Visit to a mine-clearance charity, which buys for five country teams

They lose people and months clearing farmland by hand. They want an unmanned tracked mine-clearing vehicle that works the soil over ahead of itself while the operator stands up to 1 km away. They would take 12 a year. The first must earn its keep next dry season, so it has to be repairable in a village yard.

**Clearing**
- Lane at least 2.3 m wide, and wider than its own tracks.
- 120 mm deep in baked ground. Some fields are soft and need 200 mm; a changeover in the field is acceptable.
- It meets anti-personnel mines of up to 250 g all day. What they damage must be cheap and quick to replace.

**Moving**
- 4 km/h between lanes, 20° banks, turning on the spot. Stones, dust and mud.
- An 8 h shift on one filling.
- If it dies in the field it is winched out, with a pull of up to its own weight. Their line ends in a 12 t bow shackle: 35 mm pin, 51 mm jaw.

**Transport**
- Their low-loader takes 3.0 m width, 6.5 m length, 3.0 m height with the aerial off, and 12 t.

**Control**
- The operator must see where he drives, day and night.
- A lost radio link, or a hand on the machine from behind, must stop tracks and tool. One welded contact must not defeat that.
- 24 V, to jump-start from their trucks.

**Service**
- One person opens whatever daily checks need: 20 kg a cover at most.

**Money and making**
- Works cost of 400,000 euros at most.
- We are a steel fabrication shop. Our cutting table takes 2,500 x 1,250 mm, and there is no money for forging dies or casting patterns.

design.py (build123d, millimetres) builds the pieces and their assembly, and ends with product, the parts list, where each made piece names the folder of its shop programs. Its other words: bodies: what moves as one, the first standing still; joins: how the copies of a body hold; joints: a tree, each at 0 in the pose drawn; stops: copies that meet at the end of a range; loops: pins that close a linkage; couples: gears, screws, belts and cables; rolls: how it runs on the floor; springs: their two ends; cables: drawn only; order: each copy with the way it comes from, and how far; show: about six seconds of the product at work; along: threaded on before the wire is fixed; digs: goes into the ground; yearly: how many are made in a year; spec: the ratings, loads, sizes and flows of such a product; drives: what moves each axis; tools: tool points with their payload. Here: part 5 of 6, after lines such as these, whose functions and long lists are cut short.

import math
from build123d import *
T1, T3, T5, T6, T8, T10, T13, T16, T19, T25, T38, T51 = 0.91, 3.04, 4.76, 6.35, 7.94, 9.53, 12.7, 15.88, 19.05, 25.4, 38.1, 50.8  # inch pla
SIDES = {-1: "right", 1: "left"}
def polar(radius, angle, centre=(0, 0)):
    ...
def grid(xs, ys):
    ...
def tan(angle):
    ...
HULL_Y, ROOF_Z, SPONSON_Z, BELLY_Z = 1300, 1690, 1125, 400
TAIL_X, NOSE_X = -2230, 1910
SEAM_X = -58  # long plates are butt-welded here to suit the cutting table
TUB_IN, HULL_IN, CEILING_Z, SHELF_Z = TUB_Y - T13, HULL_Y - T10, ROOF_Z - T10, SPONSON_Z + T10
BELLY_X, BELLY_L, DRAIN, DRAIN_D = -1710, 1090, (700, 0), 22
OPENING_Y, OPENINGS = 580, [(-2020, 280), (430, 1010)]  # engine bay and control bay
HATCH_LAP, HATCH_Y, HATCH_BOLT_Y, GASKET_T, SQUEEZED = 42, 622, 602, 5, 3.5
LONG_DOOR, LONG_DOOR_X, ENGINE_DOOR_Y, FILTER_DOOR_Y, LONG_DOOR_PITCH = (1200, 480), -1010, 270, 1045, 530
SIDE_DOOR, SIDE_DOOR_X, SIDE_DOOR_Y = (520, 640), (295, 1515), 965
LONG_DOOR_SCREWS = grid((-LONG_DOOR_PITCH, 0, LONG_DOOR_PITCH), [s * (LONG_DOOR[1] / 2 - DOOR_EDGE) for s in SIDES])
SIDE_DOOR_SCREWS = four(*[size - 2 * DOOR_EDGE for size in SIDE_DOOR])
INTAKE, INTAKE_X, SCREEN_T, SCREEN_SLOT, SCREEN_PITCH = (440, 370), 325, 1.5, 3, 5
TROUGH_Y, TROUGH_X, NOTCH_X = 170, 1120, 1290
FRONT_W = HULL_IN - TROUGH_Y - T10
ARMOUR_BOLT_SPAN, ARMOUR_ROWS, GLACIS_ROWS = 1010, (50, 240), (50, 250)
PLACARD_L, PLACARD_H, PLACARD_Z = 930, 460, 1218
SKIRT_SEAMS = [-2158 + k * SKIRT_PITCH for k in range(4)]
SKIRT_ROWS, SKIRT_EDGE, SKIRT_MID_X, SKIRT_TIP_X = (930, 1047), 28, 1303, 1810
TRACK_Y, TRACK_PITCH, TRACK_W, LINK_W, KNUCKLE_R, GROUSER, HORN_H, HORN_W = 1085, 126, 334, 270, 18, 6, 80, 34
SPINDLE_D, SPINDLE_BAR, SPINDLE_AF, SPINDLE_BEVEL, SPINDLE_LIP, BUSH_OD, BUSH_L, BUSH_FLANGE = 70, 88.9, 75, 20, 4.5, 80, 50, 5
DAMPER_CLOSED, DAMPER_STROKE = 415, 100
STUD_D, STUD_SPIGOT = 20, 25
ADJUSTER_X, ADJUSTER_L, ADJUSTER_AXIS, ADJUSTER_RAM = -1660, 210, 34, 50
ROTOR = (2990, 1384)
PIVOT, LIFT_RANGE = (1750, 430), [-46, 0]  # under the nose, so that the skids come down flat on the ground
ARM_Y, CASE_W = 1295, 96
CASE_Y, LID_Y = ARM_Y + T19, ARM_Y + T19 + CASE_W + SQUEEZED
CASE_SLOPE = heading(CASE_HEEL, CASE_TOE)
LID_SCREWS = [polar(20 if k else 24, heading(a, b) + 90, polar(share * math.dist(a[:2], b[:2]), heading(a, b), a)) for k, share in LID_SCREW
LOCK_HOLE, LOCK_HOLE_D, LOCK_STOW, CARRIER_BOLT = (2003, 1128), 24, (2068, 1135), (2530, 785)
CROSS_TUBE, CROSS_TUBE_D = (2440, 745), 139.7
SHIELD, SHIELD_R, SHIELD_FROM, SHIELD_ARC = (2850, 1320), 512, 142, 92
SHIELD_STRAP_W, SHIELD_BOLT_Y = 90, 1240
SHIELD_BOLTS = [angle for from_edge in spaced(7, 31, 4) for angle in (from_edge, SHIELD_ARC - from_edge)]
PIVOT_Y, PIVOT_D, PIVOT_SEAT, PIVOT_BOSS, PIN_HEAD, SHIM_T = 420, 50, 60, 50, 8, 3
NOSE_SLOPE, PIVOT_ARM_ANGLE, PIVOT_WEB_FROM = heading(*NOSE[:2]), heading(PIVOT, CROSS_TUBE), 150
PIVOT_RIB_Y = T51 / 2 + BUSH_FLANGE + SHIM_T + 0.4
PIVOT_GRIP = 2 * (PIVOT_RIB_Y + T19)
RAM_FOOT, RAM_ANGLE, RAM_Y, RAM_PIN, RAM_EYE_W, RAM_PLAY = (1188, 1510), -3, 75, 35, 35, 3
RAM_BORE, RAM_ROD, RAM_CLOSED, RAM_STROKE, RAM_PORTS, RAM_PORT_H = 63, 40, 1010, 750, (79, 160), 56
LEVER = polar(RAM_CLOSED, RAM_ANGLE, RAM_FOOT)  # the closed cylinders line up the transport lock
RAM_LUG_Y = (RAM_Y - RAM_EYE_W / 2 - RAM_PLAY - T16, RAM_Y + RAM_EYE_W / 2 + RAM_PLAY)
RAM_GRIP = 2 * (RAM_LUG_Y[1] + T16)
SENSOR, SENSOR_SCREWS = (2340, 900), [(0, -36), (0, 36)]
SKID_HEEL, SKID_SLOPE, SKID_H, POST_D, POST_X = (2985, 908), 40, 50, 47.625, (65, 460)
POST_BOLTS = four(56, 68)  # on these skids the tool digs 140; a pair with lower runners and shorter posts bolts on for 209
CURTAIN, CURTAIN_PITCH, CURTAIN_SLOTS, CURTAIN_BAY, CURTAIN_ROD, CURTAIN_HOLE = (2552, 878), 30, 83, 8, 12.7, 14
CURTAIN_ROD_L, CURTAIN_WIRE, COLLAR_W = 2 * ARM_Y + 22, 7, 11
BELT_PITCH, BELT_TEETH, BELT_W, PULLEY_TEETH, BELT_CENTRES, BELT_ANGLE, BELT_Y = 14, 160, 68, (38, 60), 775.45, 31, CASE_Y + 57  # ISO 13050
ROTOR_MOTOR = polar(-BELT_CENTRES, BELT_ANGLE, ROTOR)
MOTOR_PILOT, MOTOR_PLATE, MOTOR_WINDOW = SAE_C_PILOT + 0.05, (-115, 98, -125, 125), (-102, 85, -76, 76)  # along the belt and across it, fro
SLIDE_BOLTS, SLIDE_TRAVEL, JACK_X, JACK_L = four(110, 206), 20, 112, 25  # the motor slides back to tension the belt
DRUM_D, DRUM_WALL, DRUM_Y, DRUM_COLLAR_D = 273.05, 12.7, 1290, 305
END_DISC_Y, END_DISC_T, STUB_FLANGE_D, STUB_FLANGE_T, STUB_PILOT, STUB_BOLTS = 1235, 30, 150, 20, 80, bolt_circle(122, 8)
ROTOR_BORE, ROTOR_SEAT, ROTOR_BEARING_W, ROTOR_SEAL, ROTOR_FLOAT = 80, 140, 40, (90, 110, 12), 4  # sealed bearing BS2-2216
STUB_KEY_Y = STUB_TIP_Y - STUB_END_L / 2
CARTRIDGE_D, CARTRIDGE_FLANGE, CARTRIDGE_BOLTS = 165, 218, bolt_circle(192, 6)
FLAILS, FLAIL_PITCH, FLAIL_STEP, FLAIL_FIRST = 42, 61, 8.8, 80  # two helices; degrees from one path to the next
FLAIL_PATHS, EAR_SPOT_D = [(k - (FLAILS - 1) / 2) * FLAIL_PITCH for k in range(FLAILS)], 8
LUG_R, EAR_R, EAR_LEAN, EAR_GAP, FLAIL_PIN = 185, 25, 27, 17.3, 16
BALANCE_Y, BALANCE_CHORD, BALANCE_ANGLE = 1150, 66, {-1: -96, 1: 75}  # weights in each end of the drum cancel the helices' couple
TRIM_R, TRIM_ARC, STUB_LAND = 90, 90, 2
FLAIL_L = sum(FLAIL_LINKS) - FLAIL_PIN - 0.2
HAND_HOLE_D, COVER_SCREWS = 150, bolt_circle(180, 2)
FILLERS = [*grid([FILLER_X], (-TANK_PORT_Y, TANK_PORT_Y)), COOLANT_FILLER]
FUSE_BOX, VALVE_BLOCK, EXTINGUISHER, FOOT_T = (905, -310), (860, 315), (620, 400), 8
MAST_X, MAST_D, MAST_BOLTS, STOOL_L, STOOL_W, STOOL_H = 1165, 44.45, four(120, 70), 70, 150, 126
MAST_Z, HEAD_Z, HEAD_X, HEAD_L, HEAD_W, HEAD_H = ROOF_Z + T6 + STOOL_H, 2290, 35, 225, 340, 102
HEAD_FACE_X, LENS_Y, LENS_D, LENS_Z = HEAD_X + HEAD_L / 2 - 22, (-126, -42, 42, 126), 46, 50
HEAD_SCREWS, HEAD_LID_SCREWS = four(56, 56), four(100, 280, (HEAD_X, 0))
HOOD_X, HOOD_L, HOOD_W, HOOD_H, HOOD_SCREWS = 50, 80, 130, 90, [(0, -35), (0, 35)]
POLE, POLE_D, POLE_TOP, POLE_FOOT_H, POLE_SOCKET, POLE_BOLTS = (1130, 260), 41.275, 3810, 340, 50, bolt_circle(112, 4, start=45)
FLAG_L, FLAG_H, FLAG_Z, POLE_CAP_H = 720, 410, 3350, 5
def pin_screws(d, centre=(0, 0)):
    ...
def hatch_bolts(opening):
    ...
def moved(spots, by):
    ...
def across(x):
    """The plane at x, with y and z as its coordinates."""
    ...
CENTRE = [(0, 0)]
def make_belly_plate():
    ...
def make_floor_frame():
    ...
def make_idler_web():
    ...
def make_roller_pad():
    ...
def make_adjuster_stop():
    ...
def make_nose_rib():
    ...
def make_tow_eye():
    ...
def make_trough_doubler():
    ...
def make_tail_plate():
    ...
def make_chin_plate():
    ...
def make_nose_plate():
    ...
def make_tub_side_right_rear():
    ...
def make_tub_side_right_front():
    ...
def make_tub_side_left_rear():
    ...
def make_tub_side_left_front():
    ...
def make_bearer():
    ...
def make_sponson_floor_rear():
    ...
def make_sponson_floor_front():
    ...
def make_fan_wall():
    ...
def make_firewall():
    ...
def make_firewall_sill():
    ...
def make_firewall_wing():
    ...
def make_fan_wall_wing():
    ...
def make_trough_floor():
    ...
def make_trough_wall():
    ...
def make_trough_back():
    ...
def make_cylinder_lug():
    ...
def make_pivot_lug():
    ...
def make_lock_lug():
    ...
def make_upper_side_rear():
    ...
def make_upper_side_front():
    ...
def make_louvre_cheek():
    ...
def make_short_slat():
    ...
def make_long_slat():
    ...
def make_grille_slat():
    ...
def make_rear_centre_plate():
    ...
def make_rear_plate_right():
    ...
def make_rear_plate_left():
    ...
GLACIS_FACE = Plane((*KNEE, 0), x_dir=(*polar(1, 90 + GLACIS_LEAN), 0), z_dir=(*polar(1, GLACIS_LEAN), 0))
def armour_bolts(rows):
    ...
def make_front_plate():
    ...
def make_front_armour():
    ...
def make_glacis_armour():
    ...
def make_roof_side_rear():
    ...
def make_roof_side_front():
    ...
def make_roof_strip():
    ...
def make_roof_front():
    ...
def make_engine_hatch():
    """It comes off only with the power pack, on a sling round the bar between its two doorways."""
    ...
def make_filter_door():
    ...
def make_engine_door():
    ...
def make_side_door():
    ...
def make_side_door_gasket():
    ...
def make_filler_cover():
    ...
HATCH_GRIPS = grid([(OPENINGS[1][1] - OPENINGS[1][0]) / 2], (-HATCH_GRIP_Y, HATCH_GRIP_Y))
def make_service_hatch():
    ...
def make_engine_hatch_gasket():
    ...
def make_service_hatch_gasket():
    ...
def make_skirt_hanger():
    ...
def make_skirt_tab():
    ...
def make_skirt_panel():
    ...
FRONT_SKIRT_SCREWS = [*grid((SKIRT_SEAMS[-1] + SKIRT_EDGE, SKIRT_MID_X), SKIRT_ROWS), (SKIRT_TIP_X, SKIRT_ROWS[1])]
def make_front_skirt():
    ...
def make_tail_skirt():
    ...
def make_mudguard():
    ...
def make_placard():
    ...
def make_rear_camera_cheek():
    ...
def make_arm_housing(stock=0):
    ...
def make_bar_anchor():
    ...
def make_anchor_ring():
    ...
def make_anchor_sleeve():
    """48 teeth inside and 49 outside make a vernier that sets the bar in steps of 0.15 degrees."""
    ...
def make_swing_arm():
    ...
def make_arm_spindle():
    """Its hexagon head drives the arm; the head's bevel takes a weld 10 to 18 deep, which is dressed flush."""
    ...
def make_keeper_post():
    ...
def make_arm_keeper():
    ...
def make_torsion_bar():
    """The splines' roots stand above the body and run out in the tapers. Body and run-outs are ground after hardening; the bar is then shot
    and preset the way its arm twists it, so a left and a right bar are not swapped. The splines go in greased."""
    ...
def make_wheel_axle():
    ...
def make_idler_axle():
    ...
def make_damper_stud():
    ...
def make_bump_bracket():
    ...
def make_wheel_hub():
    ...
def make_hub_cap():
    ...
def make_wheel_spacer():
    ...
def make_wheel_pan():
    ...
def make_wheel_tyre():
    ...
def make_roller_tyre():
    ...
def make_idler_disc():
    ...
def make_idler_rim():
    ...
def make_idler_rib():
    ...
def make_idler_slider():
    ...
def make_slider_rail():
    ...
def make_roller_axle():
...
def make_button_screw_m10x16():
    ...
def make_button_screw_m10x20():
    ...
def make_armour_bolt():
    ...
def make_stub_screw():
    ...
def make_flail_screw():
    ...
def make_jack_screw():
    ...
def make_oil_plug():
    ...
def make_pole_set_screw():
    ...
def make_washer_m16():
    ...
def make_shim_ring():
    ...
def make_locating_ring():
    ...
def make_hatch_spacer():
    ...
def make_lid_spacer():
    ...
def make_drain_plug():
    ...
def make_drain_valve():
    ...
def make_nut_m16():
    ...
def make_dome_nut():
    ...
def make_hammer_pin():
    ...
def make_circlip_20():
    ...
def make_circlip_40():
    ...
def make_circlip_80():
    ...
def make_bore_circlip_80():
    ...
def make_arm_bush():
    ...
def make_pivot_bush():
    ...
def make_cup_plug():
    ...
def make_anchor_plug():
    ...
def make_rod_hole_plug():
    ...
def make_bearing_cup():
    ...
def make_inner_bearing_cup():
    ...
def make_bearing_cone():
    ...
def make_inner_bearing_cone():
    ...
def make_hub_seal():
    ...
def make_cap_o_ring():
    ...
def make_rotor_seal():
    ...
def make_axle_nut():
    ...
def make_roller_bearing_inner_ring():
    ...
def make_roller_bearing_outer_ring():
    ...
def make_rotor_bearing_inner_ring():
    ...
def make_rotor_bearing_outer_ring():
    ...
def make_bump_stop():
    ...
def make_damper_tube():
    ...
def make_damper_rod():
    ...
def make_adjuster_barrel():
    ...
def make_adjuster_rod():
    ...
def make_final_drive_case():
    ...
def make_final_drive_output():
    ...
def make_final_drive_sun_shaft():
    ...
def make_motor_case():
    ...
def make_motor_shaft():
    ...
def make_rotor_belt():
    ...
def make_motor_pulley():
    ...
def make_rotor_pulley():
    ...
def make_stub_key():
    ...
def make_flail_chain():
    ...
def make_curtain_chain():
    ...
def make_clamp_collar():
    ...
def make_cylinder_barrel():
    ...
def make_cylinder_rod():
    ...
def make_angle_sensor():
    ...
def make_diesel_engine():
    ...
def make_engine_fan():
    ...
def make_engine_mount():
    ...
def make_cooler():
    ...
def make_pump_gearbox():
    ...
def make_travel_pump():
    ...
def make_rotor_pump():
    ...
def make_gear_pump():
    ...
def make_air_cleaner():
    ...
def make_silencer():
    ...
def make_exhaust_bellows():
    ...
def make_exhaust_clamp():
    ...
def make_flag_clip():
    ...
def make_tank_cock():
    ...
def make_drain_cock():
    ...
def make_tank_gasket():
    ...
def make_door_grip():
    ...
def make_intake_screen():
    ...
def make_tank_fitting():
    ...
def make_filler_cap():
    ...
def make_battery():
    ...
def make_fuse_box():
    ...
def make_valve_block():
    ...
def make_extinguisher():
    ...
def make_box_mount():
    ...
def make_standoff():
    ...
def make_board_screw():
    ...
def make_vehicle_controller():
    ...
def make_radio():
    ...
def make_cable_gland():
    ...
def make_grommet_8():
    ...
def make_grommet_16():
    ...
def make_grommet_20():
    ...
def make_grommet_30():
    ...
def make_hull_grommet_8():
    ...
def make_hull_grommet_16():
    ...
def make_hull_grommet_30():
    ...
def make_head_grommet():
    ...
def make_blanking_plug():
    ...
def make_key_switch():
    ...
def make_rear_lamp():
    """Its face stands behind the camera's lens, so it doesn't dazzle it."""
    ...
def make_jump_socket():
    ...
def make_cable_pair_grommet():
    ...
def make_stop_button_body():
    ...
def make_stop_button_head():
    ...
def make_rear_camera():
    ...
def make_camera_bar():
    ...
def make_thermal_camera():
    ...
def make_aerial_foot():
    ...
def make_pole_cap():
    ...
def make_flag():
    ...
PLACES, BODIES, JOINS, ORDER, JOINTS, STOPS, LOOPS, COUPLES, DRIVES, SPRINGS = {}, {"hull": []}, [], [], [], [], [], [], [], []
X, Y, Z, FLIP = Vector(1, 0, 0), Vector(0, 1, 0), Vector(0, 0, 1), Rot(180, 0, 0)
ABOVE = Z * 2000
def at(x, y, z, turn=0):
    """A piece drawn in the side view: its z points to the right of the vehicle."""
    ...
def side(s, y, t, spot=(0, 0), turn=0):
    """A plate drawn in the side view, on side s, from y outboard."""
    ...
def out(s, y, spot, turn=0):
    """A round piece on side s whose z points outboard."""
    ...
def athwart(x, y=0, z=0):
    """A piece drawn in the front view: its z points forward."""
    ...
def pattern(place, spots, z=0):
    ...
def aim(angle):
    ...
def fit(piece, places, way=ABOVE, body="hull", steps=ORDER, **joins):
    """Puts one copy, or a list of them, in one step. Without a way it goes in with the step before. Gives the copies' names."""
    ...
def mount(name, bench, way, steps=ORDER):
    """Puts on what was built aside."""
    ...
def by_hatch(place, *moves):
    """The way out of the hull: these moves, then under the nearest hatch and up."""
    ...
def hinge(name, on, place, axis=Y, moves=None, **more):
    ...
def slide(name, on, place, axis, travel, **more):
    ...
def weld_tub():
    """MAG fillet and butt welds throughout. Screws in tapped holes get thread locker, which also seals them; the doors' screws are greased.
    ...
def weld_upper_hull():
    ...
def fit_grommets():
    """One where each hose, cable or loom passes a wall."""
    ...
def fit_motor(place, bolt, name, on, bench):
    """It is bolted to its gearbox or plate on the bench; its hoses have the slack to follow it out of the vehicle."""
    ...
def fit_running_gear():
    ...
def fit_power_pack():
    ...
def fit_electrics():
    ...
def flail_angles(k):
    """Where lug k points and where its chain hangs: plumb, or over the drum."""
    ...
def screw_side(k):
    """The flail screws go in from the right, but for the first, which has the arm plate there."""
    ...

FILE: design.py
def build_rotor():
    bench = []
    tube = fit("Drum", out(-1, 0, ROTOR), ABOVE, "rotor", bench)
    for s in SIDES:
        for y in (BALANCE_Y - T38, BALANCE_Y):
            fit("Balance weight", out(s, y, ROTOR, BALANCE_ANGLE[s]), Y * s * 400, "rotor", bench, weld=tube)
        fit("Drum end disc", out(s, END_DISC_Y, ROTOR, BELT_ANGLE), Y * s * 400, "rotor", bench, weld=tube)
        fit("Drum collar", out(s, DRUM_Y - T10, ROTOR), Y * s * 400, "rotor", bench, weld=tube)
    for k, y in enumerate(FLAIL_PATHS):
        lug = flail_angles(k)[0]
        fit("Tapped ear", Pos(0, y, 0) * side(-screw_side(k), EAR_GAP / 2, T19, ROTOR, lug), aim(lug) * 300, "rotor", bench, weld=tube)
        fit("Plain ear", Pos(0, y, 0) * side(screw_side(k), EAR_GAP / 2, T13, ROTOR, lug), None, "rotor", bench, weld=tube)
    for s in SIDES:
        fit("Trim weight", out(s, END_DISC_Y - STUB_LAND, ROTOR, BALANCE_ANGLE[s]), Y * s * 400, "rotor", bench, weld=tube)
    for k, y in reversed(list(enumerate(FLAIL_PATHS))):
        (lug, hang), chain, hammer, flail = flail_angles(k), f"chain {k + 1}", f"hammer {k + 1}", []
        root = polar(LUG_R, lug, ROTOR)
        tip = polar(FLAIL_L, hang, root)
        fit("Flail chain", at(root[0], y, root[1], hang), ABOVE, chain, flail)  # its five links swing as one
        fit("Hammer", Pos(tip[0], y, tip[1]), Z * -300, hammer, flail)
        fit("Hammer pin", at(tip[0], y, tip[1]), Y * -200, hammer, flail, press=BODIES[hammer][0])
        mount(f"flail {k + 1}", flail, aim(hang) * 600, bench)
        fit("Flail screw", Pos(0, y, 0) * out(screw_side(k), EAR_GAP / 2 + T13, root), [Y * screw_side(k) * 60, aim(lug) * 400], "rotor", bench)
        hinge(chain, "rotor", at(root[0], y, root[1]), -Y, slack=True)
        hinge(hammer, chain, at(tip[0], y, tip[1]), -Y, slack=True)
    return bench


def curtain_slots(eyes):
    return [(k - (CURTAIN_SLOTS - 1) / 2) * CURTAIN_PITCH for k in range(CURTAIN_SLOTS) if ((k - CURTAIN_SLOTS // 2) % CURTAIN_BAY == CURTAIN_BAY // 2) == eyes]


def on_shield(s, y):
    return out(s, y, SHIELD, SHIELD_FROM + SHIELD_ARC * (s > 0))


def weld_tool_frame(bench):
    tube = fit("Cross tube", out(-1, 0, CROSS_TUBE), ABOVE, "tool", bench)
    ribs, shields = {s: [] for s in SIDES}, {}
    for name, t, y in [*[("Lever rib", T16, y) for y in RAM_LUG_Y], *[("Pivot rib", T19, y) for y in (PIVOT_Y - PIVOT_RIB_Y - T19, PIVOT_Y + PIVOT_RIB_Y)]]:
        for s in SIDES:
            ribs[s].append(fit(name, side(s, y, t), Y * s * 1500, "tool", bench, weld=tube))
    for s in SIDES:
        fit("Pivot web", at(PIVOT[0], s * PIVOT_Y, PIVOT[1], PIVOT_ARM_ANGLE) * Rot(-90, 0, 0) * Pos(0, 0, -T13 / 2), aim(PIVOT_ARM_ANGLE) * -900, "tool", bench, weld=[tube, *ribs[s][-2:]])
        shields[s] = fit("Shield half", on_shield(s, 0), aim(20) * 900, "tool", bench, weld=[*ribs[s], *shields.values()])
        fit("Curtain eye", [at(0, y + T6 / 2, 0) for y in curtain_slots(True) if y * s > 0], aim(-45) * 600, "tool", bench, weld=shields[s])
    for s in SIDES:
        way, middle = Y * s * 400, CASE_Y + CASE_W / 2
        strap = fit("Shield strap", on_shield(s, ARM_Y - SHIELD_STRAP_W), [aim(SHIELD_FROM + SHIELD_ARC / 2) * 40, way], "tool", bench)
        for angle in SHIELD_BOLTS:
            spoke = at(SHIELD[0], s * SHIELD_BOLT_Y, SHIELD[1], SHIELD_FROM + angle) * Rot(0, 90, 0)
            fit("Bolt M12x30", spoke * Pos(0, 0, SHIELD_R - T13 - 0.08) * FLIP, aim(SHIELD_FROM + angle) * -200, "tool", bench)
            fit("Dome nut", spoke * Pos(0, 0, SHIELD_R + T6), aim(SHIELD_FROM + angle) * 60, "tool", bench)
        plate = fit("Arm plate", side(s, ARM_Y, T19), way, "tool", bench, weld=[tube, strap])
        fit("Armour bolt", out(s, CASE_Y, CARRIER_BOLT), way, "tool", bench)
        fit("Jack block", out(s, CASE_Y, ROTOR_MOTOR, BELT_ANGLE), way, "tool", bench, weld=plate)
        fit("Shield stay", side(s, ARM_Y - T6, T6), aim(150) * 600, "tool", bench, weld=[plate, strap])
        fit("Lid boss", [out(s, CASE_Y, spot) for spot in LID_SCREWS], way, "tool", bench, weld=plate)
        floor = fit("Case floor", at(CASE_FLOOR[0][0], s * middle, CASE_FLOOR[0][1], CASE_SLOPE) * Rot(-90, 0, 0), way, "tool", bench, weld=plate)
        top = fit("Case top wall", side(s, CASE_Y, CASE_W), way, "tool", bench, weld=[plate, floor])
        fit("Case rear wall", side(s, CASE_Y, CASE_W), way, "tool", bench, weld=[plate, floor, top])


def fit_skid(s, steps):
    bench, middle, up, down = [], CASE_Y + CASE_W / 2, aim(SKID_SLOPE + 90) * 600, aim(CASE_SLOPE - 90)
    seats = [at(x, s * middle, z, CASE_SLOPE) * Rot(90, 0, 0) for x, z in map(post_seat, POST_X)]
    skid = fit("Skid", side(s, middle - T51 / 2, T51, SKID_HEEL, SKID_SLOPE), up, "tool", bench)
    for name, (x, z), seat in zip(("Rear skid post", "Front skid post"), map(post_foot, POST_X), seats):
        post = fit(name, at(x, s * middle, z, SKID_SLOPE) * Rot(-90, 0, 0), up, "tool", bench, weld=skid)
        fit("Skid flange", seat, up, "tool", bench, weld=post)
    mount(f"skid {SIDES[s]}", bench, down * 600, steps)
    for y in sorted({y for _, y in POST_BOLTS}, key=lambda y: -s * y):
        fit("Bolt M12x25", [bolt for seat in seats for bolt in pattern(seat, [p for p in POST_BOLTS if p[1] == y], T13)], [down * 40, Y * -y / 4, down * 600], "tool", steps)


def fit_rotor_bearing(s, bench):
    """Two rings locate the right bearing; the left one floats by as much each way."""
    way, cartridge, stub_at, seat = Y * s * 500, [], out(s, END_DISC_Y, ROTOR, BELT_ANGLE), out(s, ARM_Y, ROTOR)
    stub = fit("Rotor stub", stub_at, way, "rotor", bench)
    fit("Stub screw", pattern(stub_at, STUB_BOLTS, STUB_FLANGE_T), way, "rotor", bench)
    housing = fit("Bearing cartridge", seat, way, "tool", cartridge)
    fit("Rotor seal", seat * Pos(0, 0, -ROTOR_FLOAT - ROTOR_SEAL[2] - 3), -way, "tool", cartridge, press=housing)
    mount(f"cartridge {SIDES[s]}", cartridge, way, bench)
    if s < 0:
        fit("Locating ring", seat * FLIP, way, "tool", bench)
    fit("Rotor bearing outer ring", seat, way, "tool", bench)
    fit("Rotor bearing inner ring", seat, None, "rotor", bench, press=stub)
    fit("Circlip 80", seat * Pos(0, 0, ROTOR_BEARING_W), way, "rotor", bench, snap=stub)
    if s < 0:
        fit("Locating ring", seat * Pos(0, 0, ROTOR_BEARING_W), way, "tool", bench)
    fit("Bearing cover", seat * Pos(0, 0, ROTOR_BEARING_W + ROTOR_FLOAT), way, "tool", bench)
    fit("Bolt M12x50", pattern(seat, CARTRIDGE_BOLTS, ROTOR_BEARING_W + ROTOR_FLOAT + T6), way, "tool", bench)


def fit_rotor_drive(s, bench):
    way, motor, place, unit = Y * s * 500, f"rotor motor {SIDES[s]}", out(s, CASE_Y, ROTOR_MOTOR, BELT_ANGLE), []
    fit_rotor_bearing(s, bench)
    fit("Motor plate", place, way, "tool", unit)
    by = fit_motor(place, "Bolt M12x30", motor, "tool", unit)
    mount(motor, unit, way, bench)
    for piece, z in (("Washer M16", T19), ("Bolt M16x35", T19 + 3)):
        fit(piece, pattern(place * FLIP, SLIDE_BOLTS, z), Y * -s * 400, "tool", bench)
    fit("Jack screw", place * Location((MOTOR_PLATE[1] + 50, 0, T19 / 2), (0, 90, 0)), [aim(BELT_ANGLE) * 80, way], "tool", bench)
    fit("Stub key", out(s, STUB_KEY_Y, ROTOR, BELT_ANGLE), [aim(BELT_ANGLE) * 20, way], "rotor", bench)
    small = fit("Motor pulley", out(s, BELT_Y, ROTOR_MOTOR, BELT_ANGLE), way, motor, bench, clamp=by[1])
    belt = fit("Rotor belt", out(s, BELT_Y, ROTOR_MOTOR, BELT_ANGLE), "wound", "tool", bench)
    large = fit("Rotor pulley", out(s, BELT_Y, ROTOR, BELT_ANGLE), way, "rotor", bench, clamp=f"Rotor stub-{1 + (s > 0)}")
    COUPLES.append({"follows": motor, "drive": "rotor", "between": [small, large], "belt": belt})
    return by


def fit_pin(name, d, place, way, body):
    fit(name, place, way, body)
    fit("Bolt M8x20", pattern(place * FLIP, pin_screws(d), PIN_HEAD), way, body)


def fit_tool():
    bench = []
    hinge("lift", "hull", out(1, 0, PIVOT), -Y, "tool", range=LIFT_RANGE)
    hinge("rotor", "tool", out(1, 0, ROTOR))
    hinge("curtain", "tool", out(1, 0, CURTAIN), -Y, slack=True)  # each strand swings by itself; here all swing with the rod
    weld_tool_frame(bench)
    strands = fit("Curtain chain", [at(CURTAIN[0], y, CURTAIN[1], -90) for y in curtain_slots(False)], Z * -500, "curtain", bench)
    collars = fit("Clamp collar", [out(s, ARM_Y - COLLAR_W - 0.3, CURTAIN) for s in SIDES], aim(-20) * 500, "curtain", bench)
    fit("Curtain rod", out(-1, CURTAIN_ROD_L / 2, CURTAIN), Y * -3000, "curtain", bench, linked=strands, clamp=collars)
    mount("rotor", build_rotor(), aim(45) * 1500, bench)
    motors = [fit_rotor_drive(s, bench) for s in SIDES]
    DRIVES.append({"joint": "rotor", "by": motors[0], "rated": 1380, "peak": 1820, "speed": 4200})  # two motors of 105 cc at 285 and 375 bar, 60:38, 700 rpm; "by" names one
    for s in SIDES:
        way = Y * s * 400
        fit_skid(s, bench)
        fit("Rod hole plug", out(s, CASE_Y, CURTAIN), way, "tool", bench, press=f"Arm plate-{1 + (s > 0)}")
        fit("Case gasket", side(s, CASE_Y + CASE_W, GASKET_T), way, "tool", bench)
        fit("Case lid", side(s, LID_Y, T5), way, "tool", bench)
        fit("Bolt M8x20", [out(s, LID_Y + T5, spot) for spot in LID_SCREWS], way, "tool", bench)
        fit("Transport lock bolt", out(s, CASE_Y, LOCK_STOW), way, "tool", bench)
    sensor = out(-1, PIVOT_Y + PIVOT_RIB_Y + T19, SENSOR)
    fit("Angle sensor", sensor, [Y * -60, X * -600], "tool", bench)
    fit("Bolt M6x12", pattern(sensor, SENSOR_SCREWS, 4), [Y * -60, X * -600], "tool", bench)
    for number, s in enumerate(SIDES, 1):
        for face in SIDES:
            fit("Pivot bush", Pos(0, s * PIVOT_Y, 0) * out(face, T51 / 2, PIVOT), [Y * face * 60, X * 500], press=f"Pivot lug-{number}")
        name = f"cylinder {SIDES[s]}"
        foot_at, eye_at = at(RAM_FOOT[0], s * RAM_Y, RAM_FOOT[1], RAM_ANGLE), at(LEVER[0], s * RAM_Y, LEVER[1], RAM_ANGLE)
        by = [fit("Cylinder barrel", foot_at, X * 1200, name), fit("Cylinder rod", eye_at, None, name + " rod")]
        hinge(name, "hull", foot_at)
        slide(name + " rod", name, eye_at, aim(RAM_ANGLE), [0, RAM_STROKE])
        LOOPS.append({"between": [name + " rod", "tool"], "at": list(eye_at.position), "axis": list(Y)})
    DRIVES.append({"joint": "lift", "by": by, "rated": 48000, "peak": 56000, "speed": 12, "brake": True})  # two cylinders pull 33 and 39 kN each at 180 and 210 bar, on 770 at the least; "by" names one
    fit_pin("Cylinder pin", RAM_PIN, out(1, -RAM_GRIP / 2, RAM_FOOT), [Y * -320, X * -400, ABOVE], "hull")
    mount("tool", bench, aim(RAM_ANGLE) * 1500)
    fit_pin("Cylinder pin", RAM_PIN, out(1, -RAM_GRIP / 2, LEVER), [Y * -260, ABOVE], "tool")
    for s in SIDES:
        shims = [Pos(0, s * PIVOT_Y, 0) * out(face, T51 / 2 + BUSH_FLANGE + 0.4, PIVOT) for face in SIDES]  # chosen to suit the two weldments
        fit("Shim ring", shims, aim(NOSE_SLOPE - 90) * 200, "tool")
        fit_pin("Pivot pin", PIVOT_D, out(s, PIVOT_Y - PIVOT_GRIP / 2, PIVOT), Y * -s * 300, "tool")


def fit_armour():
    for s in SIDES:
        middle = at(0, s * (HULL_IN - FRONT_W / 2), 0)
        for name, face, rows in (("Front armour", Pos(0, SPONSON_Z, 0) * across(NOSE_X).location, ARMOUR_ROWS), ("Glacis armour", GLACIS_FACE.location, GLACIS_ROWS)):
            fit(name, middle * face, [Z * 60, X * 600])
            fit("Armour bolt", pattern(middle * face, armour_bolts(rows), T10), Plane(middle * face).z_dir * 600)


def fit_gasket(door_name, place, screws):
    """Gives the place of the door on it."""
    fit(door_name + " gasket", place)
    fit("Hatch spacer", pattern(place, screws))
    return place * Pos(0, 0, SQUEEZED)


def fit_door(name, place, screws, grips=CENTRE, screens=()):
    bench = []
    plate = fit(name, place, steps=bench if grips else ORDER)
    for grip in pattern(place, grips, T6):
        fit("Door grip", grip, steps=bench, weld=plate)
    for screen in pattern(place, screens):
        fit("Intake screen", screen, -ABOVE, steps=bench, weld=plate)
    if grips:
        mount(plate.lower(), bench, ABOVE)
    fit("Button screw M10x20", pattern(place, screws, T6))


def fit_covers():
    for s in SIDES:
        plug = out(s, TROUGH_Y, RAM_FOOT)
        fit("Blanking plug", plug, by_hatch(plug, Y * s * 60, X * -300))
    for opening, name, grips in zip(OPENINGS, ("Engine hatch", "Service hatch"), ([], HATCH_GRIPS)):
        screws = moved(hatch_bolts(opening), (-opening[0], 0))
        fit_door(name, fit_gasket(name, Pos(opening[0], 0, ROOF_Z), screws), screws, grips)
    for name, plate in zip(("Drain valve", "Drain valve", "Drain plug"), PLACES["Belly plate"]):  # rain runs out of the engine bay by itself
        fit(name, plate * Pos(*DRAIN) * FLIP, Z * -200)
    for cover in pattern(Pos(0, 0, ROOF_Z), FILLERS, SQUEEZED + T6):
        fit("Filler cover", cover)
        fit("Bolt M6x12", pattern(cover, COVER_SCREWS, T6))
    for s in SIDES:
        way = Y * s * 400
        fit_door("Engine door", Pos(LONG_DOOR_X, s * ENGINE_DOOR_Y, ROOF_Z + SQUEEZED + T6), LONG_DOOR_SCREWS, screens=grid((-INTAKE_X, INTAKE_X), [0]))
        fit_door("Filter door", Pos(LONG_DOOR_X, s * FILTER_DOOR_Y, ROOF_Z), LONG_DOOR_SCREWS)
        for x in SIDE_DOOR_X:
            fit_door("Side door", fit_gasket("Side door", Pos(x, s * SIDE_DOOR_Y, ROOF_Z), SIDE_DOOR_SCREWS), SIDE_DOOR_SCREWS)
        fit("Tail skirt", side(s, HULL_Y - T5, T5), way)
        fit("Skirt panel", [side(s, HULL_Y - T5, T5, (x, 0)) for x in SKIRT_SEAMS[:-1]], way)
        fit("Front skirt", side(s, HULL_Y - T5, T5), way)
        columns = [x + edge for x in SKIRT_SEAMS for edge in (-SKIRT_EDGE, SKIRT_EDGE)][:-1]
        fit("Button screw M10x16", [out(s, HULL_Y, spot) for spot in grid(columns, SKIRT_ROWS) + FRONT_SKIRT_SCREWS], way)
    fit("Placard", side(-1, HULL_Y, T1, (SEAM_X, PLACARD_Z)), Y * -400, glue="Upper side front-1")


def fit_mast():
    bench, top, head = [], [], Pos(MAST_X, 0, HEAD_Z)
    base = fit("Mast foot", Pos(MAST_X, 0, ROOF_Z), steps=bench)
    stool = fit("Mast stool", athwart(MAST_X, 0, ROOF_Z + T6), steps=bench, weld=base)
    collar = fit("Mast collar", Pos(MAST_X, 0, MAST_Z), steps=bench, weld=stool)
    post = fit("Mast post", Pos(MAST_X, 0, MAST_Z), steps=bench, weld=collar)
    fit("Mast flange", head * Pos(0, 0, -T6), steps=bench, weld=post)
    mount("mast", bench, ABOVE)
    fit("Bolt M10x20", pattern(Pos(MAST_X, 0, ROOF_Z), MAST_BOLTS, T6))
    bench = []
    shell = fit("Head shell", athwart(MAST_X, 0, HEAD_Z), steps=bench)
    fit("Head back", athwart(MAST_X + HEAD_X - HEAD_L / 2, 0, HEAD_Z), steps=bench, weld=shell)
    fit("Head face", athwart(MAST_X + HEAD_FACE_X, 0, HEAD_Z), steps=bench, weld=shell)
    mount("sensor head", bench, ABOVE)
    fit("Camera bar", head)
    fit("Bolt M6x20", pattern(head * FLIP, HEAD_SCREWS, T6), Z * -200)
    lid = fit("Head lid", head * Pos(0, 0, HEAD_H), steps=top)
    fit("Camera hood", athwart(MAST_X + HOOD_X, 0, HEAD_Z + HEAD_H + T3), steps=top, weld=lid)
    fit("Thermal camera", head * Pos(HOOD_X, 0, HEAD_H + T3), X * 300, steps=top)
    fit("Head grommet", head * Pos(HOOD_X, 0, HEAD_H + T3) * FLIP, Z * -200, steps=top)
    fit("Bolt M6x12", pattern(head * Pos(HOOD_X, 0, HEAD_H) * FLIP, HOOD_SCREWS), Z * -200, steps=top)
    mount("head lid", top, ABOVE)
    fit("Bolt M6x12", pattern(head, HEAD_LID_SCREWS, HEAD_H + T3))
    fit("Aerial foot", Pos(*POLE, ROOF_Z))
    fit("Bolt M10x20", pattern(Pos(*POLE, ROOF_Z), POLE_BOLTS, FOOT_T))
    pole = fit("Flag pole", Pos(*POLE, ROOF_Z + POLE_FOOT_H - POLE_SOCKET))
    fit("Pole set screw", Location((POLE[0] + POLE_D / 2 + 8, POLE[1], ROOF_Z + POLE_FOOT_H - POLE_SOCKET / 2), (0, 90, 0)), X * 300)
    fit("Flag clip", Pos(*POLE, FLAG_Z - 12) * Rot(0, 0, 180), Z * 600, clamp=pole)
    fit("Flag", Pos(*POLE, FLAG_Z), Z * 600, tie=pole)
    fit("Pole cap", Pos(*POLE, POLE_TOP - POLE_CAP_H), press=pole)


for stage in (weld_tub, weld_upper_hull, fit_grommets, fit_running_gear, fit_power_pack, fit_electrics, fit_armour, fit_tool, fit_covers, fit_mast):
    stage()


def copies(name, piece):
    return [place * piece for place in PLACES[name]]


def cable(d, finish, corners, then):
    """A route with its corners rounded to four diameters, or as widely as its straights allow."""
    points = [Vector(p) for p in corners]
    ways = [(b - a).normalized() for a, b in zip(points, points[1:])]
    wanted = [0, *[4 * d * tan(a.get_angle(b) / 2) for a, b in zip(ways, ways[1:])], 0]
    room = [min(1, ((b - a).length - 2) / (u + v + 1e-9)) for a, b, u, v in zip(points, points[1:], wanted, wanted[1:])]
    through = [("hull", points[0], ways[0])]
    for k in range(1, len(ways)):
        back = wanted[k] * min(room[k - 1:k + 1])
        through += [("hull", points[k] - ways[k - 1] * back, ways[k - 1]), ("hull", points[k] + ways[k] * back, ways[k])]
    return {"d": d, "finish": finish, "through": [[body, list(p), list(way)] for body, p, way in [*through, ("hull", points[-1], ways[-1]), *then]]}


if __name__ == "__main__":
    assembly = Compound(children=[
        *copies("Belly plate", make_belly_plate()),  # Belly plate
        *copies("Tail plate", make_tail_plate()),  # Tail plate
        *copies("Chin plate", make_chin_plate()),  # Chin plate
        *copies("Nose plate", make_nose_plate()),  # Nose plate
        *copies("Bearer", make_bearer()),  # Bearer
        *copies("Floor frame", make_floor_frame()),  # Floor frame
        *copies("Tub side right rear", make_tub_side_right_rear()),  # Tub side right rear
        *copies("Tub side right front", make_tub_side_right_front()),  # Tub side right front
        *copies("Drive seat", make_drive_seat()),  # Drive seat
        *copies("Bar anchor", make_bar_anchor()),  # Bar anchor
        *copies("Anchor ring", make_anchor_ring()),  # Anchor ring
        *copies("Keeper post", make_keeper_post()),  # Keeper post
        *copies("Arm housing", make_arm_housing()),  # Arm housing
        *copies("Bump bracket", make_bump_bracket()),  # Bump bracket
        *copies("Damper stud", make_damper_stud()),  # Damper stud
        *copies("Roller pad", make_roller_pad()),  # Roller pad
        *copies("Roller axle", make_roller_axle()),  # Roller axle
        *copies("Slider rail", make_slider_rail()),  # Slider rail
        *copies("Idler web", make_idler_web()),  # Idler web
        *copies("Adjuster stop", make_adjuster_stop()),  # Adjuster stop
        *copies("Nose rib", make_nose_rib()),  # Nose rib
        *copies("Pivot lug", make_pivot_lug()),  # Pivot lug
        *copies("Tow eye", make_tow_eye()),  # Tow eye
        *copies("Tub side left rear", make_tub_side_left_rear()),  # Tub side left rear
        *copies("Tub side left front", make_tub_side_left_front()),  # Tub side left front
        *copies("Firewall sill", make_firewall_sill()),  # Firewall sill
        *copies("Fan wall", make_fan_wall()),  # Fan wall
        *copies("Firewall", make_firewall()),  # Firewall
        *copies("Trough floor", make_trough_floor()),  # Trough floor
        *copies("Trough back", make_trough_back()),  # Trough back
        *copies("Cylinder lug", make_cylinder_lug()),  # Cylinder lug
        *copies("Rear centre plate", make_rear_centre_plate()),  # Rear centre plate
        *copies("Grille slat", make_grille_slat()),  # Grille slat
        *copies("Sponson floor rear", make_sponson_floor_rear()),  # Sponson floor rear
        *copies("Sponson floor front", make_sponson_floor_front()),  # Sponson floor front
        *copies("Fan wall wing", make_fan_wall_wing()),  # Fan wall wing
        *copies("Firewall wing", make_firewall_wing()),  # Firewall wing
        *copies("Trough wall", make_trough_wall()),  # Trough wall
        *copies("Front plate", make_front_plate()),  # Front plate
        *copies("Rear plate right", make_rear_plate_right()),  # Rear plate right
        *copies("Upper side rear", make_upper_side_rear()),  # Upper side rear
        *copies("Upper side front", make_upper_side_front()),  # Upper side front
        *copies("Louvre cheek", make_louvre_cheek()),  # Louvre cheek
        *copies("Short slat", make_short_slat()),  # Short slat
        *copies("Long slat", make_long_slat()),  # Long slat
        *copies("Roof side rear", make_roof_side_rear()),  # Roof side rear
        *copies("Roof side front", make_roof_side_front()),  # Roof side front
        *copies("Skirt hanger", make_skirt_hanger()),  # Skirt hanger
        *copies("Skirt tab", make_skirt_tab()),  # Skirt tab
        *copies("Lock lug", make_lock_lug()),  # Lock lug
        *copies("Mudguard", make_mudguard()),  # Mudguard
        *copies("Rear plate left", make_rear_plate_left()),  # Rear plate left
        *copies("Trough doubler", make_trough_doubler()),  # Trough doubler
        *copies("Roof strip", make_roof_strip()),  # Roof strip
        *copies("Roof front", make_roof_front()),  # Roof front
        *copies("Rear camera cheek", make_rear_camera_cheek()),  # Rear camera cheek
        *copies("Grommet 8", make_grommet_8()),  # Grommet 8
        *copies("Grommet 30", make_grommet_30()),  # Grommet 30
        *copies("Grommet 16", make_grommet_16()),  # Grommet 16
        *copies("Grommet 20", make_grommet_20()),  # Grommet 20
        *copies("Hull grommet 16", make_hull_grommet_16()),  # Hull grommet 16
        *copies("Hull grommet 8", make_hull_grommet_8()),  # Hull grommet 8
        *copies("Hull grommet 30", make_hull_grommet_30()),  # Hull grommet 30
        *copies("Arm bush", make_arm_bush()),  # Arm bush
        *copies("Bump stop", make_bump_stop()),  # Bump stop
        *copies("Swing arm", make_swing_arm()),  # Swing arm
        *copies("Arm spindle", make_arm_spindle()),  # Arm spindle
        *copies("Wheel axle", make_wheel_axle()),  # Wheel axle
        *copies("Damper tube", make_damper_tube()),  # Damper tube
        *copies("Damper rod", make_damper_rod()),  # Damper rod
        *copies("Circlip 20", make_circlip_20()),  # Circlip 20
        *copies("Arm keeper", make_arm_keeper()),  # Arm keeper
        *copies("Bolt M16x40", make_bolt_m16x40()),  # Bolt M16x40
        *copies("Torsion bar", make_torsion_bar()),  # Torsion bar
        *copies("Cup plug", make_cup_plug()),  # Cup plug
        *copies("Anchor sleeve", make_anchor_sleeve()),  # Anchor sleeve
        *copies("Anchor plug", make_anchor_plug()),  # Anchor plug
        *copies("Final drive case", make_final_drive_case()),  # Final drive case
        *copies("Final drive output", make_final_drive_output()),  # Final drive output
        *copies("Final drive sun shaft", make_final_drive_sun_shaft()),  # Final drive sun shaft
        *copies("Motor case", make_motor_case()),  # Motor case
        *copies("Motor shaft", make_motor_shaft()),  # Motor shaft
        *copies("Bolt M12x35", make_bolt_m12x35()),  # Bolt M12x35
        *copies("Bolt M16x50", make_bolt_m16x50()),  # Bolt M16x50
        *copies("Sprocket dish", make_sprocket_dish()),  # Sprocket dish
        *copies("Sprocket ring", make_sprocket_ring()),  # Sprocket ring
        *copies("Sprocket guard", make_sprocket_guard()),  # Sprocket guard
        *copies("Idler slider", make_idler_slider()),  # Idler slider
        *copies("Idler axle", make_idler_axle()),  # Idler axle
        *copies("Adjuster barrel", make_adjuster_barrel()),  # Adjuster barrel
        *copies("Adjuster rod", make_adjuster_rod()),  # Adjuster rod
        *copies("Bolt M12x25", make_bolt_m12x25()),  # Bolt M12x25
        *copies("Wheel hub", make_wheel_hub()),  # Wheel hub
        *copies("Inner bearing cup", make_inner_bearing_cup()),  # Inner bearing cup
        *copies("Inner bearing cone", make_inner_bearing_cone()),  # Inner bearing cone
        *copies("Bearing cup", make_bearing_cup()),  # Bearing cup

        *copies("Bearing cone", make_bearing_cone()),  # Bearing cone
        *copies("Hub seal", make_hub_seal()),  # Hub seal
        *copies("Axle nut", make_axle_nut()),  # Axle nut
        *copies("Hub cap", make_hub_cap()),  # Hub cap
        *copies("Cap O-ring", make_cap_o_ring()),  # Cap O-ring
        *copies("Bolt M8x20", make_bolt_m8x20()),  # Bolt M8x20
        *copies("Oil plug", make_oil_plug()),  # Oil plug
        *copies("Idler disc", make_idler_disc()),  # Idler disc
        *copies("Idler rim", make_idler_rim()),  # Idler rim
        *copies("Idler rib", make_idler_rib()),  # Idler rib
        *copies("Wheel spacer", make_wheel_spacer()),  # Wheel spacer
        *copies("Wheel bolt", make_wheel_bolt()),  # Wheel bolt
        *copies("Return roller", make_return_roller()),  # Return roller
        *copies("Roller tyre", make_roller_tyre()),  # Roller tyre
        *copies("Roller bearing outer ring", make_roller_bearing_outer_ring()),  # Roller bearing outer ring
        *copies("Roller bearing inner ring", make_roller_bearing_inner_ring()),  # Roller bearing inner ring
        *copies("Bore circlip 80", make_bore_circlip_80()),  # Bore circlip 80
        *copies("Circlip 40", make_circlip_40()),  # Circlip 40
        *copies("Wheel pan", make_wheel_pan()),  # Wheel pan
        *copies("Wheel tyre", make_wheel_tyre()),  # Wheel tyre
        *copies("Right track", make_right_track()),  # Right track
        *copies("Left track", make_left_track()),  # Left track
        *copies("Tailpipe", make_tailpipe()),  # Tailpipe
        *copies("Exhaust clamp", make_exhaust_clamp()),  # Exhaust clamp
        *copies("Exhaust bellows", make_exhaust_bellows()),  # Exhaust bellows
        *copies("Air cleaner", make_air_cleaner()),  # Air cleaner
        *copies("Bolt M10x20", make_bolt_m10x20()),  # Bolt M10x20
        *copies("Silencer", make_silencer()),  # Silencer
        *copies("Fuel tank floor", make_fuel_tank_floor()),  # Fuel tank floor
        *copies("Fuel tank wall", make_fuel_tank_wall()),  # Fuel tank wall
        *copies("Fuel tank front", make_fuel_tank_front()),  # Fuel tank front
        *copies("Tank baffle", make_tank_baffle()),  # Tank baffle
        *copies("Fuel tank lid", make_fuel_tank_lid()),  # Fuel tank lid
        *copies("Tank fitting", make_tank_fitting()),  # Tank fitting
        *copies("Filler cap", make_filler_cap()),  # Filler cap
        *copies("Drain cock", make_drain_cock()),  # Drain cock
        *copies("Tank ring", make_tank_ring()),  # Tank ring
        *copies("Tank gasket", make_tank_gasket()),  # Tank gasket
        *copies("Tank cover", make_tank_cover()),  # Tank cover
        *copies("Oil tank floor", make_oil_tank_floor()),  # Oil tank floor
        *copies("Oil tank wall", make_oil_tank_wall()),  # Oil tank wall
        *copies("Oil tank front", make_oil_tank_front()),  # Oil tank front
        *copies("Oil tank lid", make_oil_tank_lid()),  # Oil tank lid
        *copies("Tank cock", make_tank_cock()),  # Tank cock
        *copies("Engine mount", make_engine_mount()),  # Engine mount
        *copies("Diesel engine", make_diesel_engine()),  # Diesel engine
        *copies("Engine fan", make_engine_fan()),  # Engine fan
        *copies("Pump gearbox", make_pump_gearbox()),  # Pump gearbox
        *copies("Bolt M10x30", make_bolt_m10x30()),  # Bolt M10x30
        *copies("Rotor pump", make_rotor_pump()),  # Rotor pump
        *copies("Travel pump", make_travel_pump()),  # Travel pump
        *copies("Gear pump", make_gear_pump()),  # Gear pump
        *copies("Nut M16", make_nut_m16()),  # Nut M16
        *copies("Cooler", make_cooler()),  # Cooler
        *copies("Equipment tray", make_equipment_tray()),  # Equipment tray
        *copies("Battery stop", make_battery_stop()),  # Battery stop
        *copies("Battery", make_battery()),  # Battery
        *copies("Battery strap", make_battery_strap()),  # Battery strap
        *copies("Bolt M8x12", make_bolt_m8x12()),  # Bolt M8x12
        *copies("Fuse box", make_fuse_box()),  # Fuse box
        *copies("Valve block", make_valve_block()),  # Valve block
        *copies("Extinguisher", make_extinguisher()),  # Extinguisher
        *copies("Box mount", make_box_mount()),  # Box mount
        *copies("Control box", make_control_box()),  # Control box
        *copies("Rear gland plate", make_rear_gland_plate()),  # Rear gland plate
        *copies("Front gland plate", make_front_gland_plate()),  # Front gland plate
        *copies("Cable gland", make_cable_gland()),  # Cable gland
        *copies("Standoff", make_standoff()),  # Standoff
        *copies("Stop and valve board", make_stop_and_valve_board()),  # Stop and valve board
        *copies("Board screw", make_board_screw()),  # Board screw
        *copies("Vehicle controller", make_vehicle_controller()),  # Vehicle controller
        *copies("Bolt M5x12", make_bolt_m5x12()),  # Bolt M5x12
        *copies("Radio", make_radio()),  # Radio
        *copies("Control box gasket", make_control_box_gasket()),  # Control box gasket
        *copies("Lid spacer", make_lid_spacer()),  # Lid spacer
        *copies("Control box lid", make_control_box_lid()),  # Control box lid
        *copies("Bolt M5x16", make_bolt_m5x16()),  # Bolt M5x16
        *copies("Stop button body", make_stop_button_body()),  # Stop button body
        *copies("Stop button head", make_stop_button_head()),  # Stop button head
        *copies("Key switch", make_key_switch()),  # Key switch
        *copies("Rear lamp", make_rear_lamp()),  # Rear lamp
        *copies("Jump socket", make_jump_socket()),  # Jump socket
        *copies("Cable pair grommet", make_cable_pair_grommet()),  # Cable pair grommet
        *copies("Rear camera", make_rear_camera()),  # Rear camera
        *copies("Front armour", make_front_armour()),  # Front armour
        *copies("Armour bolt", make_armour_bolt()),  # Armour bolt
        *copies("Glacis armour", make_glacis_armour()),  # Glacis armour
        *copies("Cross tube", make_cross_tube()),  # Cross tube
        *copies("Lever rib", make_lever_rib()),  # Lever rib
        *copies("Pivot rib", make_pivot_rib()),  # Pivot rib
        *copies("Pivot web", make_pivot_web()),  # Pivot web
        *copies("Shield half", make_shield_half()),  # Shield half
        *copies("Curtain eye", make_curtain_eye()),  # Curtain eye
        *copies("Shield strap", make_shield_strap()),  # Shield strap
        *copies("Bolt M12x30", make_bolt_m12x30()),  # Bolt M12x30
        *copies("Dome nut", make_dome_nut()),  # Dome nut
        *copies("Arm plate", make_arm_plate()),  # Arm plate
        *copies("Jack block", make_jack_block()),  # Jack block
        *copies("Shield stay", make_shield_stay()),  # Shield stay
        *copies("Lid boss", make_lid_boss()),  # Lid boss
        *copies("Case floor", make_case_floor()),  # Case floor
        *copies("Case top wall", make_case_top_wall()),  # Case top wall
        *copies("Case rear wall", make_case_rear_wall()),  # Case rear wall
        *copies("Curtain chain", make_curtain_chain()),  # Curtain chain
        *copies("Clamp collar", make_clamp_collar()),  # Clamp collar
        *copies("Curtain rod", make_curtain_rod()),  # Curtain rod
        *copies("Drum", make_drum()),  # Drum
        *copies("Balance weight", make_balance_weight()),  # Balance weight
        *copies("Drum end disc", make_drum_end_disc()),  # Drum end disc
        *copies("Drum collar", make_drum_collar()),  # Drum collar
        *copies("Tapped ear", make_tapped_ear()),  # Tapped ear
        *copies("Plain ear", make_plain_ear()),  # Plain ear
        *copies("Trim weight", make_trim_weight()),  # Trim weight
        *copies("Flail chain", make_flail_chain()),  # Flail chain
        *copies("Hammer", make_hammer()),  # Hammer
        *copies("Hammer pin", make_hammer_pin()),  # Hammer pin
        *copies("Flail screw", make_flail_screw()),  # Flail screw
        *copies("Rotor stub", make_rotor_stub()),  # Rotor stub
        *copies("Stub screw", make_stub_screw()),  # Stub screw
        *copies("Bearing cartridge", make_bearing_cartridge()),  # Bearing cartridge
        *copies("Rotor seal", make_rotor_seal()),  # Rotor seal
        *copies("Locating ring", make_locating_ring()),  # Locating ring
        *copies("Rotor bearing outer ring", make_rotor_bearing_outer_ring()),  # Rotor bearing outer ring
        *copies("Rotor bearing inner ring", make_rotor_bearing_inner_ring()),  # Rotor bearing inner ring
        *copies("Circlip 80", make_circlip_80()),  # Circlip 80
        *copies("Bearing cover", make_bearing_cover()),  # Bearing cover
        *copies("Bolt M12x50", make_bolt_m12x50()),  # Bolt M12x50
        *copies("Motor plate", make_motor_plate()),  # Motor plate
        *copies("Washer M16", make_washer_m16()),  # Washer M16
        *copies("Bolt M16x35", make_bolt_m16x35()),  # Bolt M16x35
        *copies("Jack screw", make_jack_screw()),  # Jack screw
        *copies("Stub key", make_stub_key()),  # Stub key
        *copies("Motor pulley", make_motor_pulley()),  # Motor pulley
        *copies("Rotor belt", make_rotor_belt()),  # Rotor belt
        *copies("Rotor pulley", make_rotor_pulley()),  # Rotor pulley
        *copies("Skid", make_skid()),  # Skid
        *copies("Rear skid post", make_rear_skid_post()),  # Rear skid post
        *copies("Skid flange", make_skid_flange()),  # Skid flange
        *copies("Front skid post", make_front_skid_post()),  # Front skid post
        *copies("Rod hole plug", make_rod_hole_plug()),  # Rod hole plug
        *copies("Case gasket", make_case_gasket()),  # Case gasket
        *copies("Case lid", make_case_lid()),  # Case lid
        *copies("Transport lock bolt", make_transport_lock_bolt()),  # Transport lock bolt
        *copies("Angle sensor", make_angle_sensor()),  # Angle sensor
        *copies("Bolt M6x12", make_bolt_m6x12()),  # Bolt M6x12
        *copies("Pivot bush", make_pivot_bush()),  # Pivot bush
        *copies("Cylinder barrel", make_cylinder_barrel()),  # Cylinder barrel
        *copies("Cylinder rod", make_cylinder_rod()),  # Cylinder rod
        *copies("Cylinder pin", make_cylinder_pin()),  # Cylinder pin
        *copies("Shim ring", make_shim_ring()),  # Shim ring
        *copies("Pivot pin", make_pivot_pin()),  # Pivot pin
        *copies("Blanking plug", make_blanking_plug()),  # Blanking plug
        *copies("Engine hatch gasket", make_engine_hatch_gasket()),  # Engine hatch gasket
        *copies("Hatch spacer", make_hatch_spacer()),  # Hatch spacer
        *copies("Engine hatch", make_engine_hatch()),  # Engine hatch
        *copies("Button screw M10x20", make_button_screw_m10x20()),  # Button screw M10x20
        *copies("Service hatch gasket", make_service_hatch_gasket()),  # Service hatch gasket
        *copies("Service hatch", make_service_hatch()),  # Service hatch
        *copies("Door grip", make_door_grip()),  # Door grip
        *copies("Drain valve", make_drain_valve()),  # Drain valve
        *copies("Drain plug", make_drain_plug()),  # Drain plug
        *copies("Filler cover", make_filler_cover()),  # Filler cover
        *copies("Engine door", make_engine_door()),  # Engine door
        *copies("Intake screen", make_intake_screen()),  # Intake screen
        *copies("Filter door", make_filter_door()),  # Filter door
        *copies("Side door gasket", make_side_door_gasket()),  # Side door gasket
        *copies("Side door", make_side_door()),  # Side door
        *copies("Tail skirt", make_tail_skirt()),  # Tail skirt
        *copies("Skirt panel", make_skirt_panel()),  # Skirt panel
        *copies("Front skirt", make_front_skirt()),  # Front skirt
        *copies("Button screw M10x16", make_button_screw_m10x16()),  # Button screw M10x16
        *copies("Placard", make_placard()),  # Placard
        *copies("Mast foot", make_mast_foot()),  # Mast foot
        *copies("Mast stool", make_mast_stool()),  # Mast stool
        *copies("Mast collar", make_mast_collar()),  # Mast collar
        *copies("Mast post", make_mast_post()),  # Mast post
        *copies("Mast flange", make_mast_flange()),  # Mast flange
        *copies("Head shell", make_head_shell()),  # Head shell
        *copies("Head back", make_head_back()),  # Head back
        *copies("Head face", make_head_face()),  # Head face
        *copies("Camera bar", make_camera_bar()),  # Camera bar
        *copies("Bolt M6x20", make_bolt_m6x20()),  # Bolt M6x20
        *copies("Head lid", make_head_lid()),  # Head lid
        *copies("Camera hood", make_camera_hood()),  # Camera hood
        *copies("Thermal camera", make_thermal_camera()),  # Thermal camera
        *copies("Head grommet", make_head_grommet()),  # Head grommet
        *copies("Aerial foot", make_aerial_foot()),  # Aerial foot
        *copies("Flag pole", make_flag_pole()),  # Flag pole
        *copies("Pole set screw", make_pole_set_screw()),  # Pole set screw
        *copies("Flag clip", make_flag_clip()),  # Flag clip
        *copies("Flag", make_flag()),  # Flag
        *copies("Pole cap", make_pole_cap()),  # Pole cap
    ])

SAND, S355, WEAR_STEEL = "#c5a271 paint", "structural steel S355", "wear steel 450 HB"


def made(material, finish, *names):
    return {name: {"folder": name.lower().replace(" ", "_"), "material": material, "finish": finish} for name in names}


def bought(what, material, finish, grams, *threads, **more):
    return {"bought": what, "material": material, "finish": finish, "grams": grams, **({"threads": [t for group in threads for t in group]} if threads else {}), **more}


def tapped(d, spots, depth, on=Plane.XY, pitch=None, male=False):
    pitch = pitch or {3: 0.5, 6: 1, 8: 1.25, 10: 1.5, 12: 1.75, 16: 2, 20: 2.5}[d]
    return [{"male": male, "d": d, "pitch": pitch, "from": list(on.from_local_coords((x, y, 0))), "to": list(on.from_local_coords((x, y, depth)))} for x, y in spots]


def stud(d, length, on=Plane.XY, pitch=None):
    return tapped(d, CENTRE, length, on, pitch, True)


TRACK = f"steel track chain, {len(lay_track(-1, tensioned(-1))[0])} cast single-pin links of {TRACK_PITCH} x {TRACK_W} with guide horns"
FINAL_DRIVE = "planetary final drive gearbox 30:1, 17 kNm, flange output, taper roller bearings, face seal, spring-applied disc brake, towing disconnect in the output's centre"
MOTOR = "axial piston hydraulic motor 105 cc, 420 bar, SAE C, with speed pickup"
ENGINE = "diesel engine, six cylinders, 6.7 l, 200 kW at 2200 rpm, SAE 3, with fan and fan clutch, lagged manifold and turbocharger, 24 V starter and 100 A alternator"
CYLINDER = f"double-acting hydraulic lift cylinder, bore {RAM_BORE}, rod {RAM_ROD}, stroke {RAM_STROKE}, spherical bearing eyes {RAM_PIN} x {RAM_EYE_W}, 210 bar"
DAMPER = f"telescopic hydraulic damper, {DAMPER_STROKE} stroke, {STUD_D} mm eyes"
ADJUSTER = f"grease cylinder track adjuster {ADJUSTER_RAM} x 160 with check valve and 550 bar relief valve"
INNER_HUB_BEARING = "taper roller bearing 32014, 70 x 110 x 25"
HUB_BEARING, ROLLER_BEARING = "taper roller bearing 32011, 55 x 90 x 23", "double-row ball bearing 3208-2RS, 40 x 80 x 30.2"
ROTOR_BEARING, BUTTON = "sealed spherical roller bearing BS2-2216, 80 x 140 x 40", "emergency stop button M22, IP67, 40 mm head, twist release, 2 NC"
FLUNG_OUT = {name: value for k in range(FLAILS) for lug, hang in [flail_angles(k)] for name, value in ((f"chain {k + 1}", lug - hang), (f"hammer {k + 1}", (hang + 270) % 360 - 180))}
DIGGING, ADVANCE = -SKID_SLOPE, 10 * TRACK_PITCH

product = {
    "name": "Unmanned tracked mine-clearing vehicle",
    "yearly": 12,
    "pieces": {
        **made(S355, SAND,
               "Tail plate", "Tow eye", "Keeper post", "Bearer", "Floor frame", "Tub side right rear", "Tub side right front", "Drive seat", "Arm housing",
               "Bump bracket", "Damper stud", "Roller pad", "Roller axle", "Slider rail", "Idler web", "Adjuster stop", "Nose rib", "Pivot lug", "Tub side left rear",
               "Tub side left front", "Firewall sill", "Fan wall", "Firewall", "Trough floor", "Trough back", "Cylinder lug", "Rear centre plate", "Grille slat",
               "Sponson floor rear", "Sponson floor front", "Fan wall wing", "Firewall wing", "Trough wall", "Front plate", "Rear plate right", "Upper side rear",
               "Upper side front", "Louvre cheek", "Short slat", "Long slat", "Roof side rear", "Roof side front", "Skirt hanger", "Skirt tab", "Lock lug", "Mudguard",
               "Rear plate left", "Trough doubler", "Roof strip", "Roof front", "Rear camera cheek", "Swing arm", "Sprocket dish", "Sprocket guard", "Idler slider",
               "Wheel hub", "Hub cap", "Idler disc", "Idler rim", "Wheel spacer", "Return roller", "Wheel pan", "Fuel tank floor", "Fuel tank wall", "Fuel tank lid",
               "Oil tank floor", "Oil tank wall", "Oil tank lid", "Equipment tray", "Battery stop", "Battery strap", "Control box", "Rear gland plate",
               "Front gland plate", "Control box lid", "Cross tube", "Lever rib", "Pivot rib", "Curtain eye", "Arm plate", "Shield stay", "Lid boss", "Case floor",
               "Case top wall", "Case rear wall", "Curtain rod", "Drum", "Balance weight", "Drum end disc", "Drum collar", "Tapped ear", "Plain ear", "Bearing cartridge",
               "Bearing cover", "Rear skid post", "Skid flange", "Front skid post", "Engine hatch", "Filler cover", "Tail skirt",
               "Skirt panel", "Front skirt", "Mast foot", "Mast stool", "Mast collar", "Mast post", "Mast flange", "Head shell", "Head back", "Head face", "Head lid",
               "Camera hood", "Anchor ring", "Idler rib", "Fuel tank front", "Oil tank front", "Tank ring", "Tank cover", "Pivot web", "Shield strap",
               "Jack block", "Motor plate", "Trim weight"),
        **made(S355, "steel", "Tank baffle"),
        **made(WEAR_STEEL, SAND, "Front armour", "Glacis armour", "Sprocket ring", "Shield half", "Skid", "Belly plate", "Chin plate", "Nose plate", "Case lid", "Arm keeper"),
        **made("alloy steel 42CrMo4", "black paint", "Torsion bar"),
        **made("alloy steel 42CrMo4", "blackened steel", "Anchor sleeve", "Pivot pin", "Cylinder pin", "Rotor stub"),
        **made("alloy steel 42CrMo4", SAND, "Arm spindle", "Bar anchor", "Wheel axle", "Idler axle"),
        **made("case-hardening steel 16MnCr5", "blackened steel", "Hammer"),
        **made("rubber NR", "black rubber", "Wheel tyre", "Roller tyre"),
        **made("foam", "black rubber", "Engine hatch gasket", "Service hatch gasket", "Side door gasket", "Control box gasket", "Case gasket"),  # closed-cell EPDM
        **made("aluminium 5052-H32", "white paint", "Placard"),
        **made("aluminium 5052-H32", SAND, "Service hatch", "Engine door", "Filter door", "Side door"),
        **made("aluminium 6061-T6", SAND, "Flag pole"),
        **made("stainless steel 304", "stainless steel", "Tailpipe"),
        **made("FR4", "green plastic", "Stop and valve board"),
        **{f"Bolt {size}": {"bought": f"ISO4017 {size}", "finish": SAND} for size in ("M6x12", "M8x20", "M10x20", "M12x30", "M16x35", "M16x40", "M16x50")},
        **{f"Bolt {size}": {"bought": f"ISO4017 {size}"} for size in ("M5x12", "M5x16", "M6x20", "M8x12", "M10x30", "M12x25", "M12x35", "M12x50")},
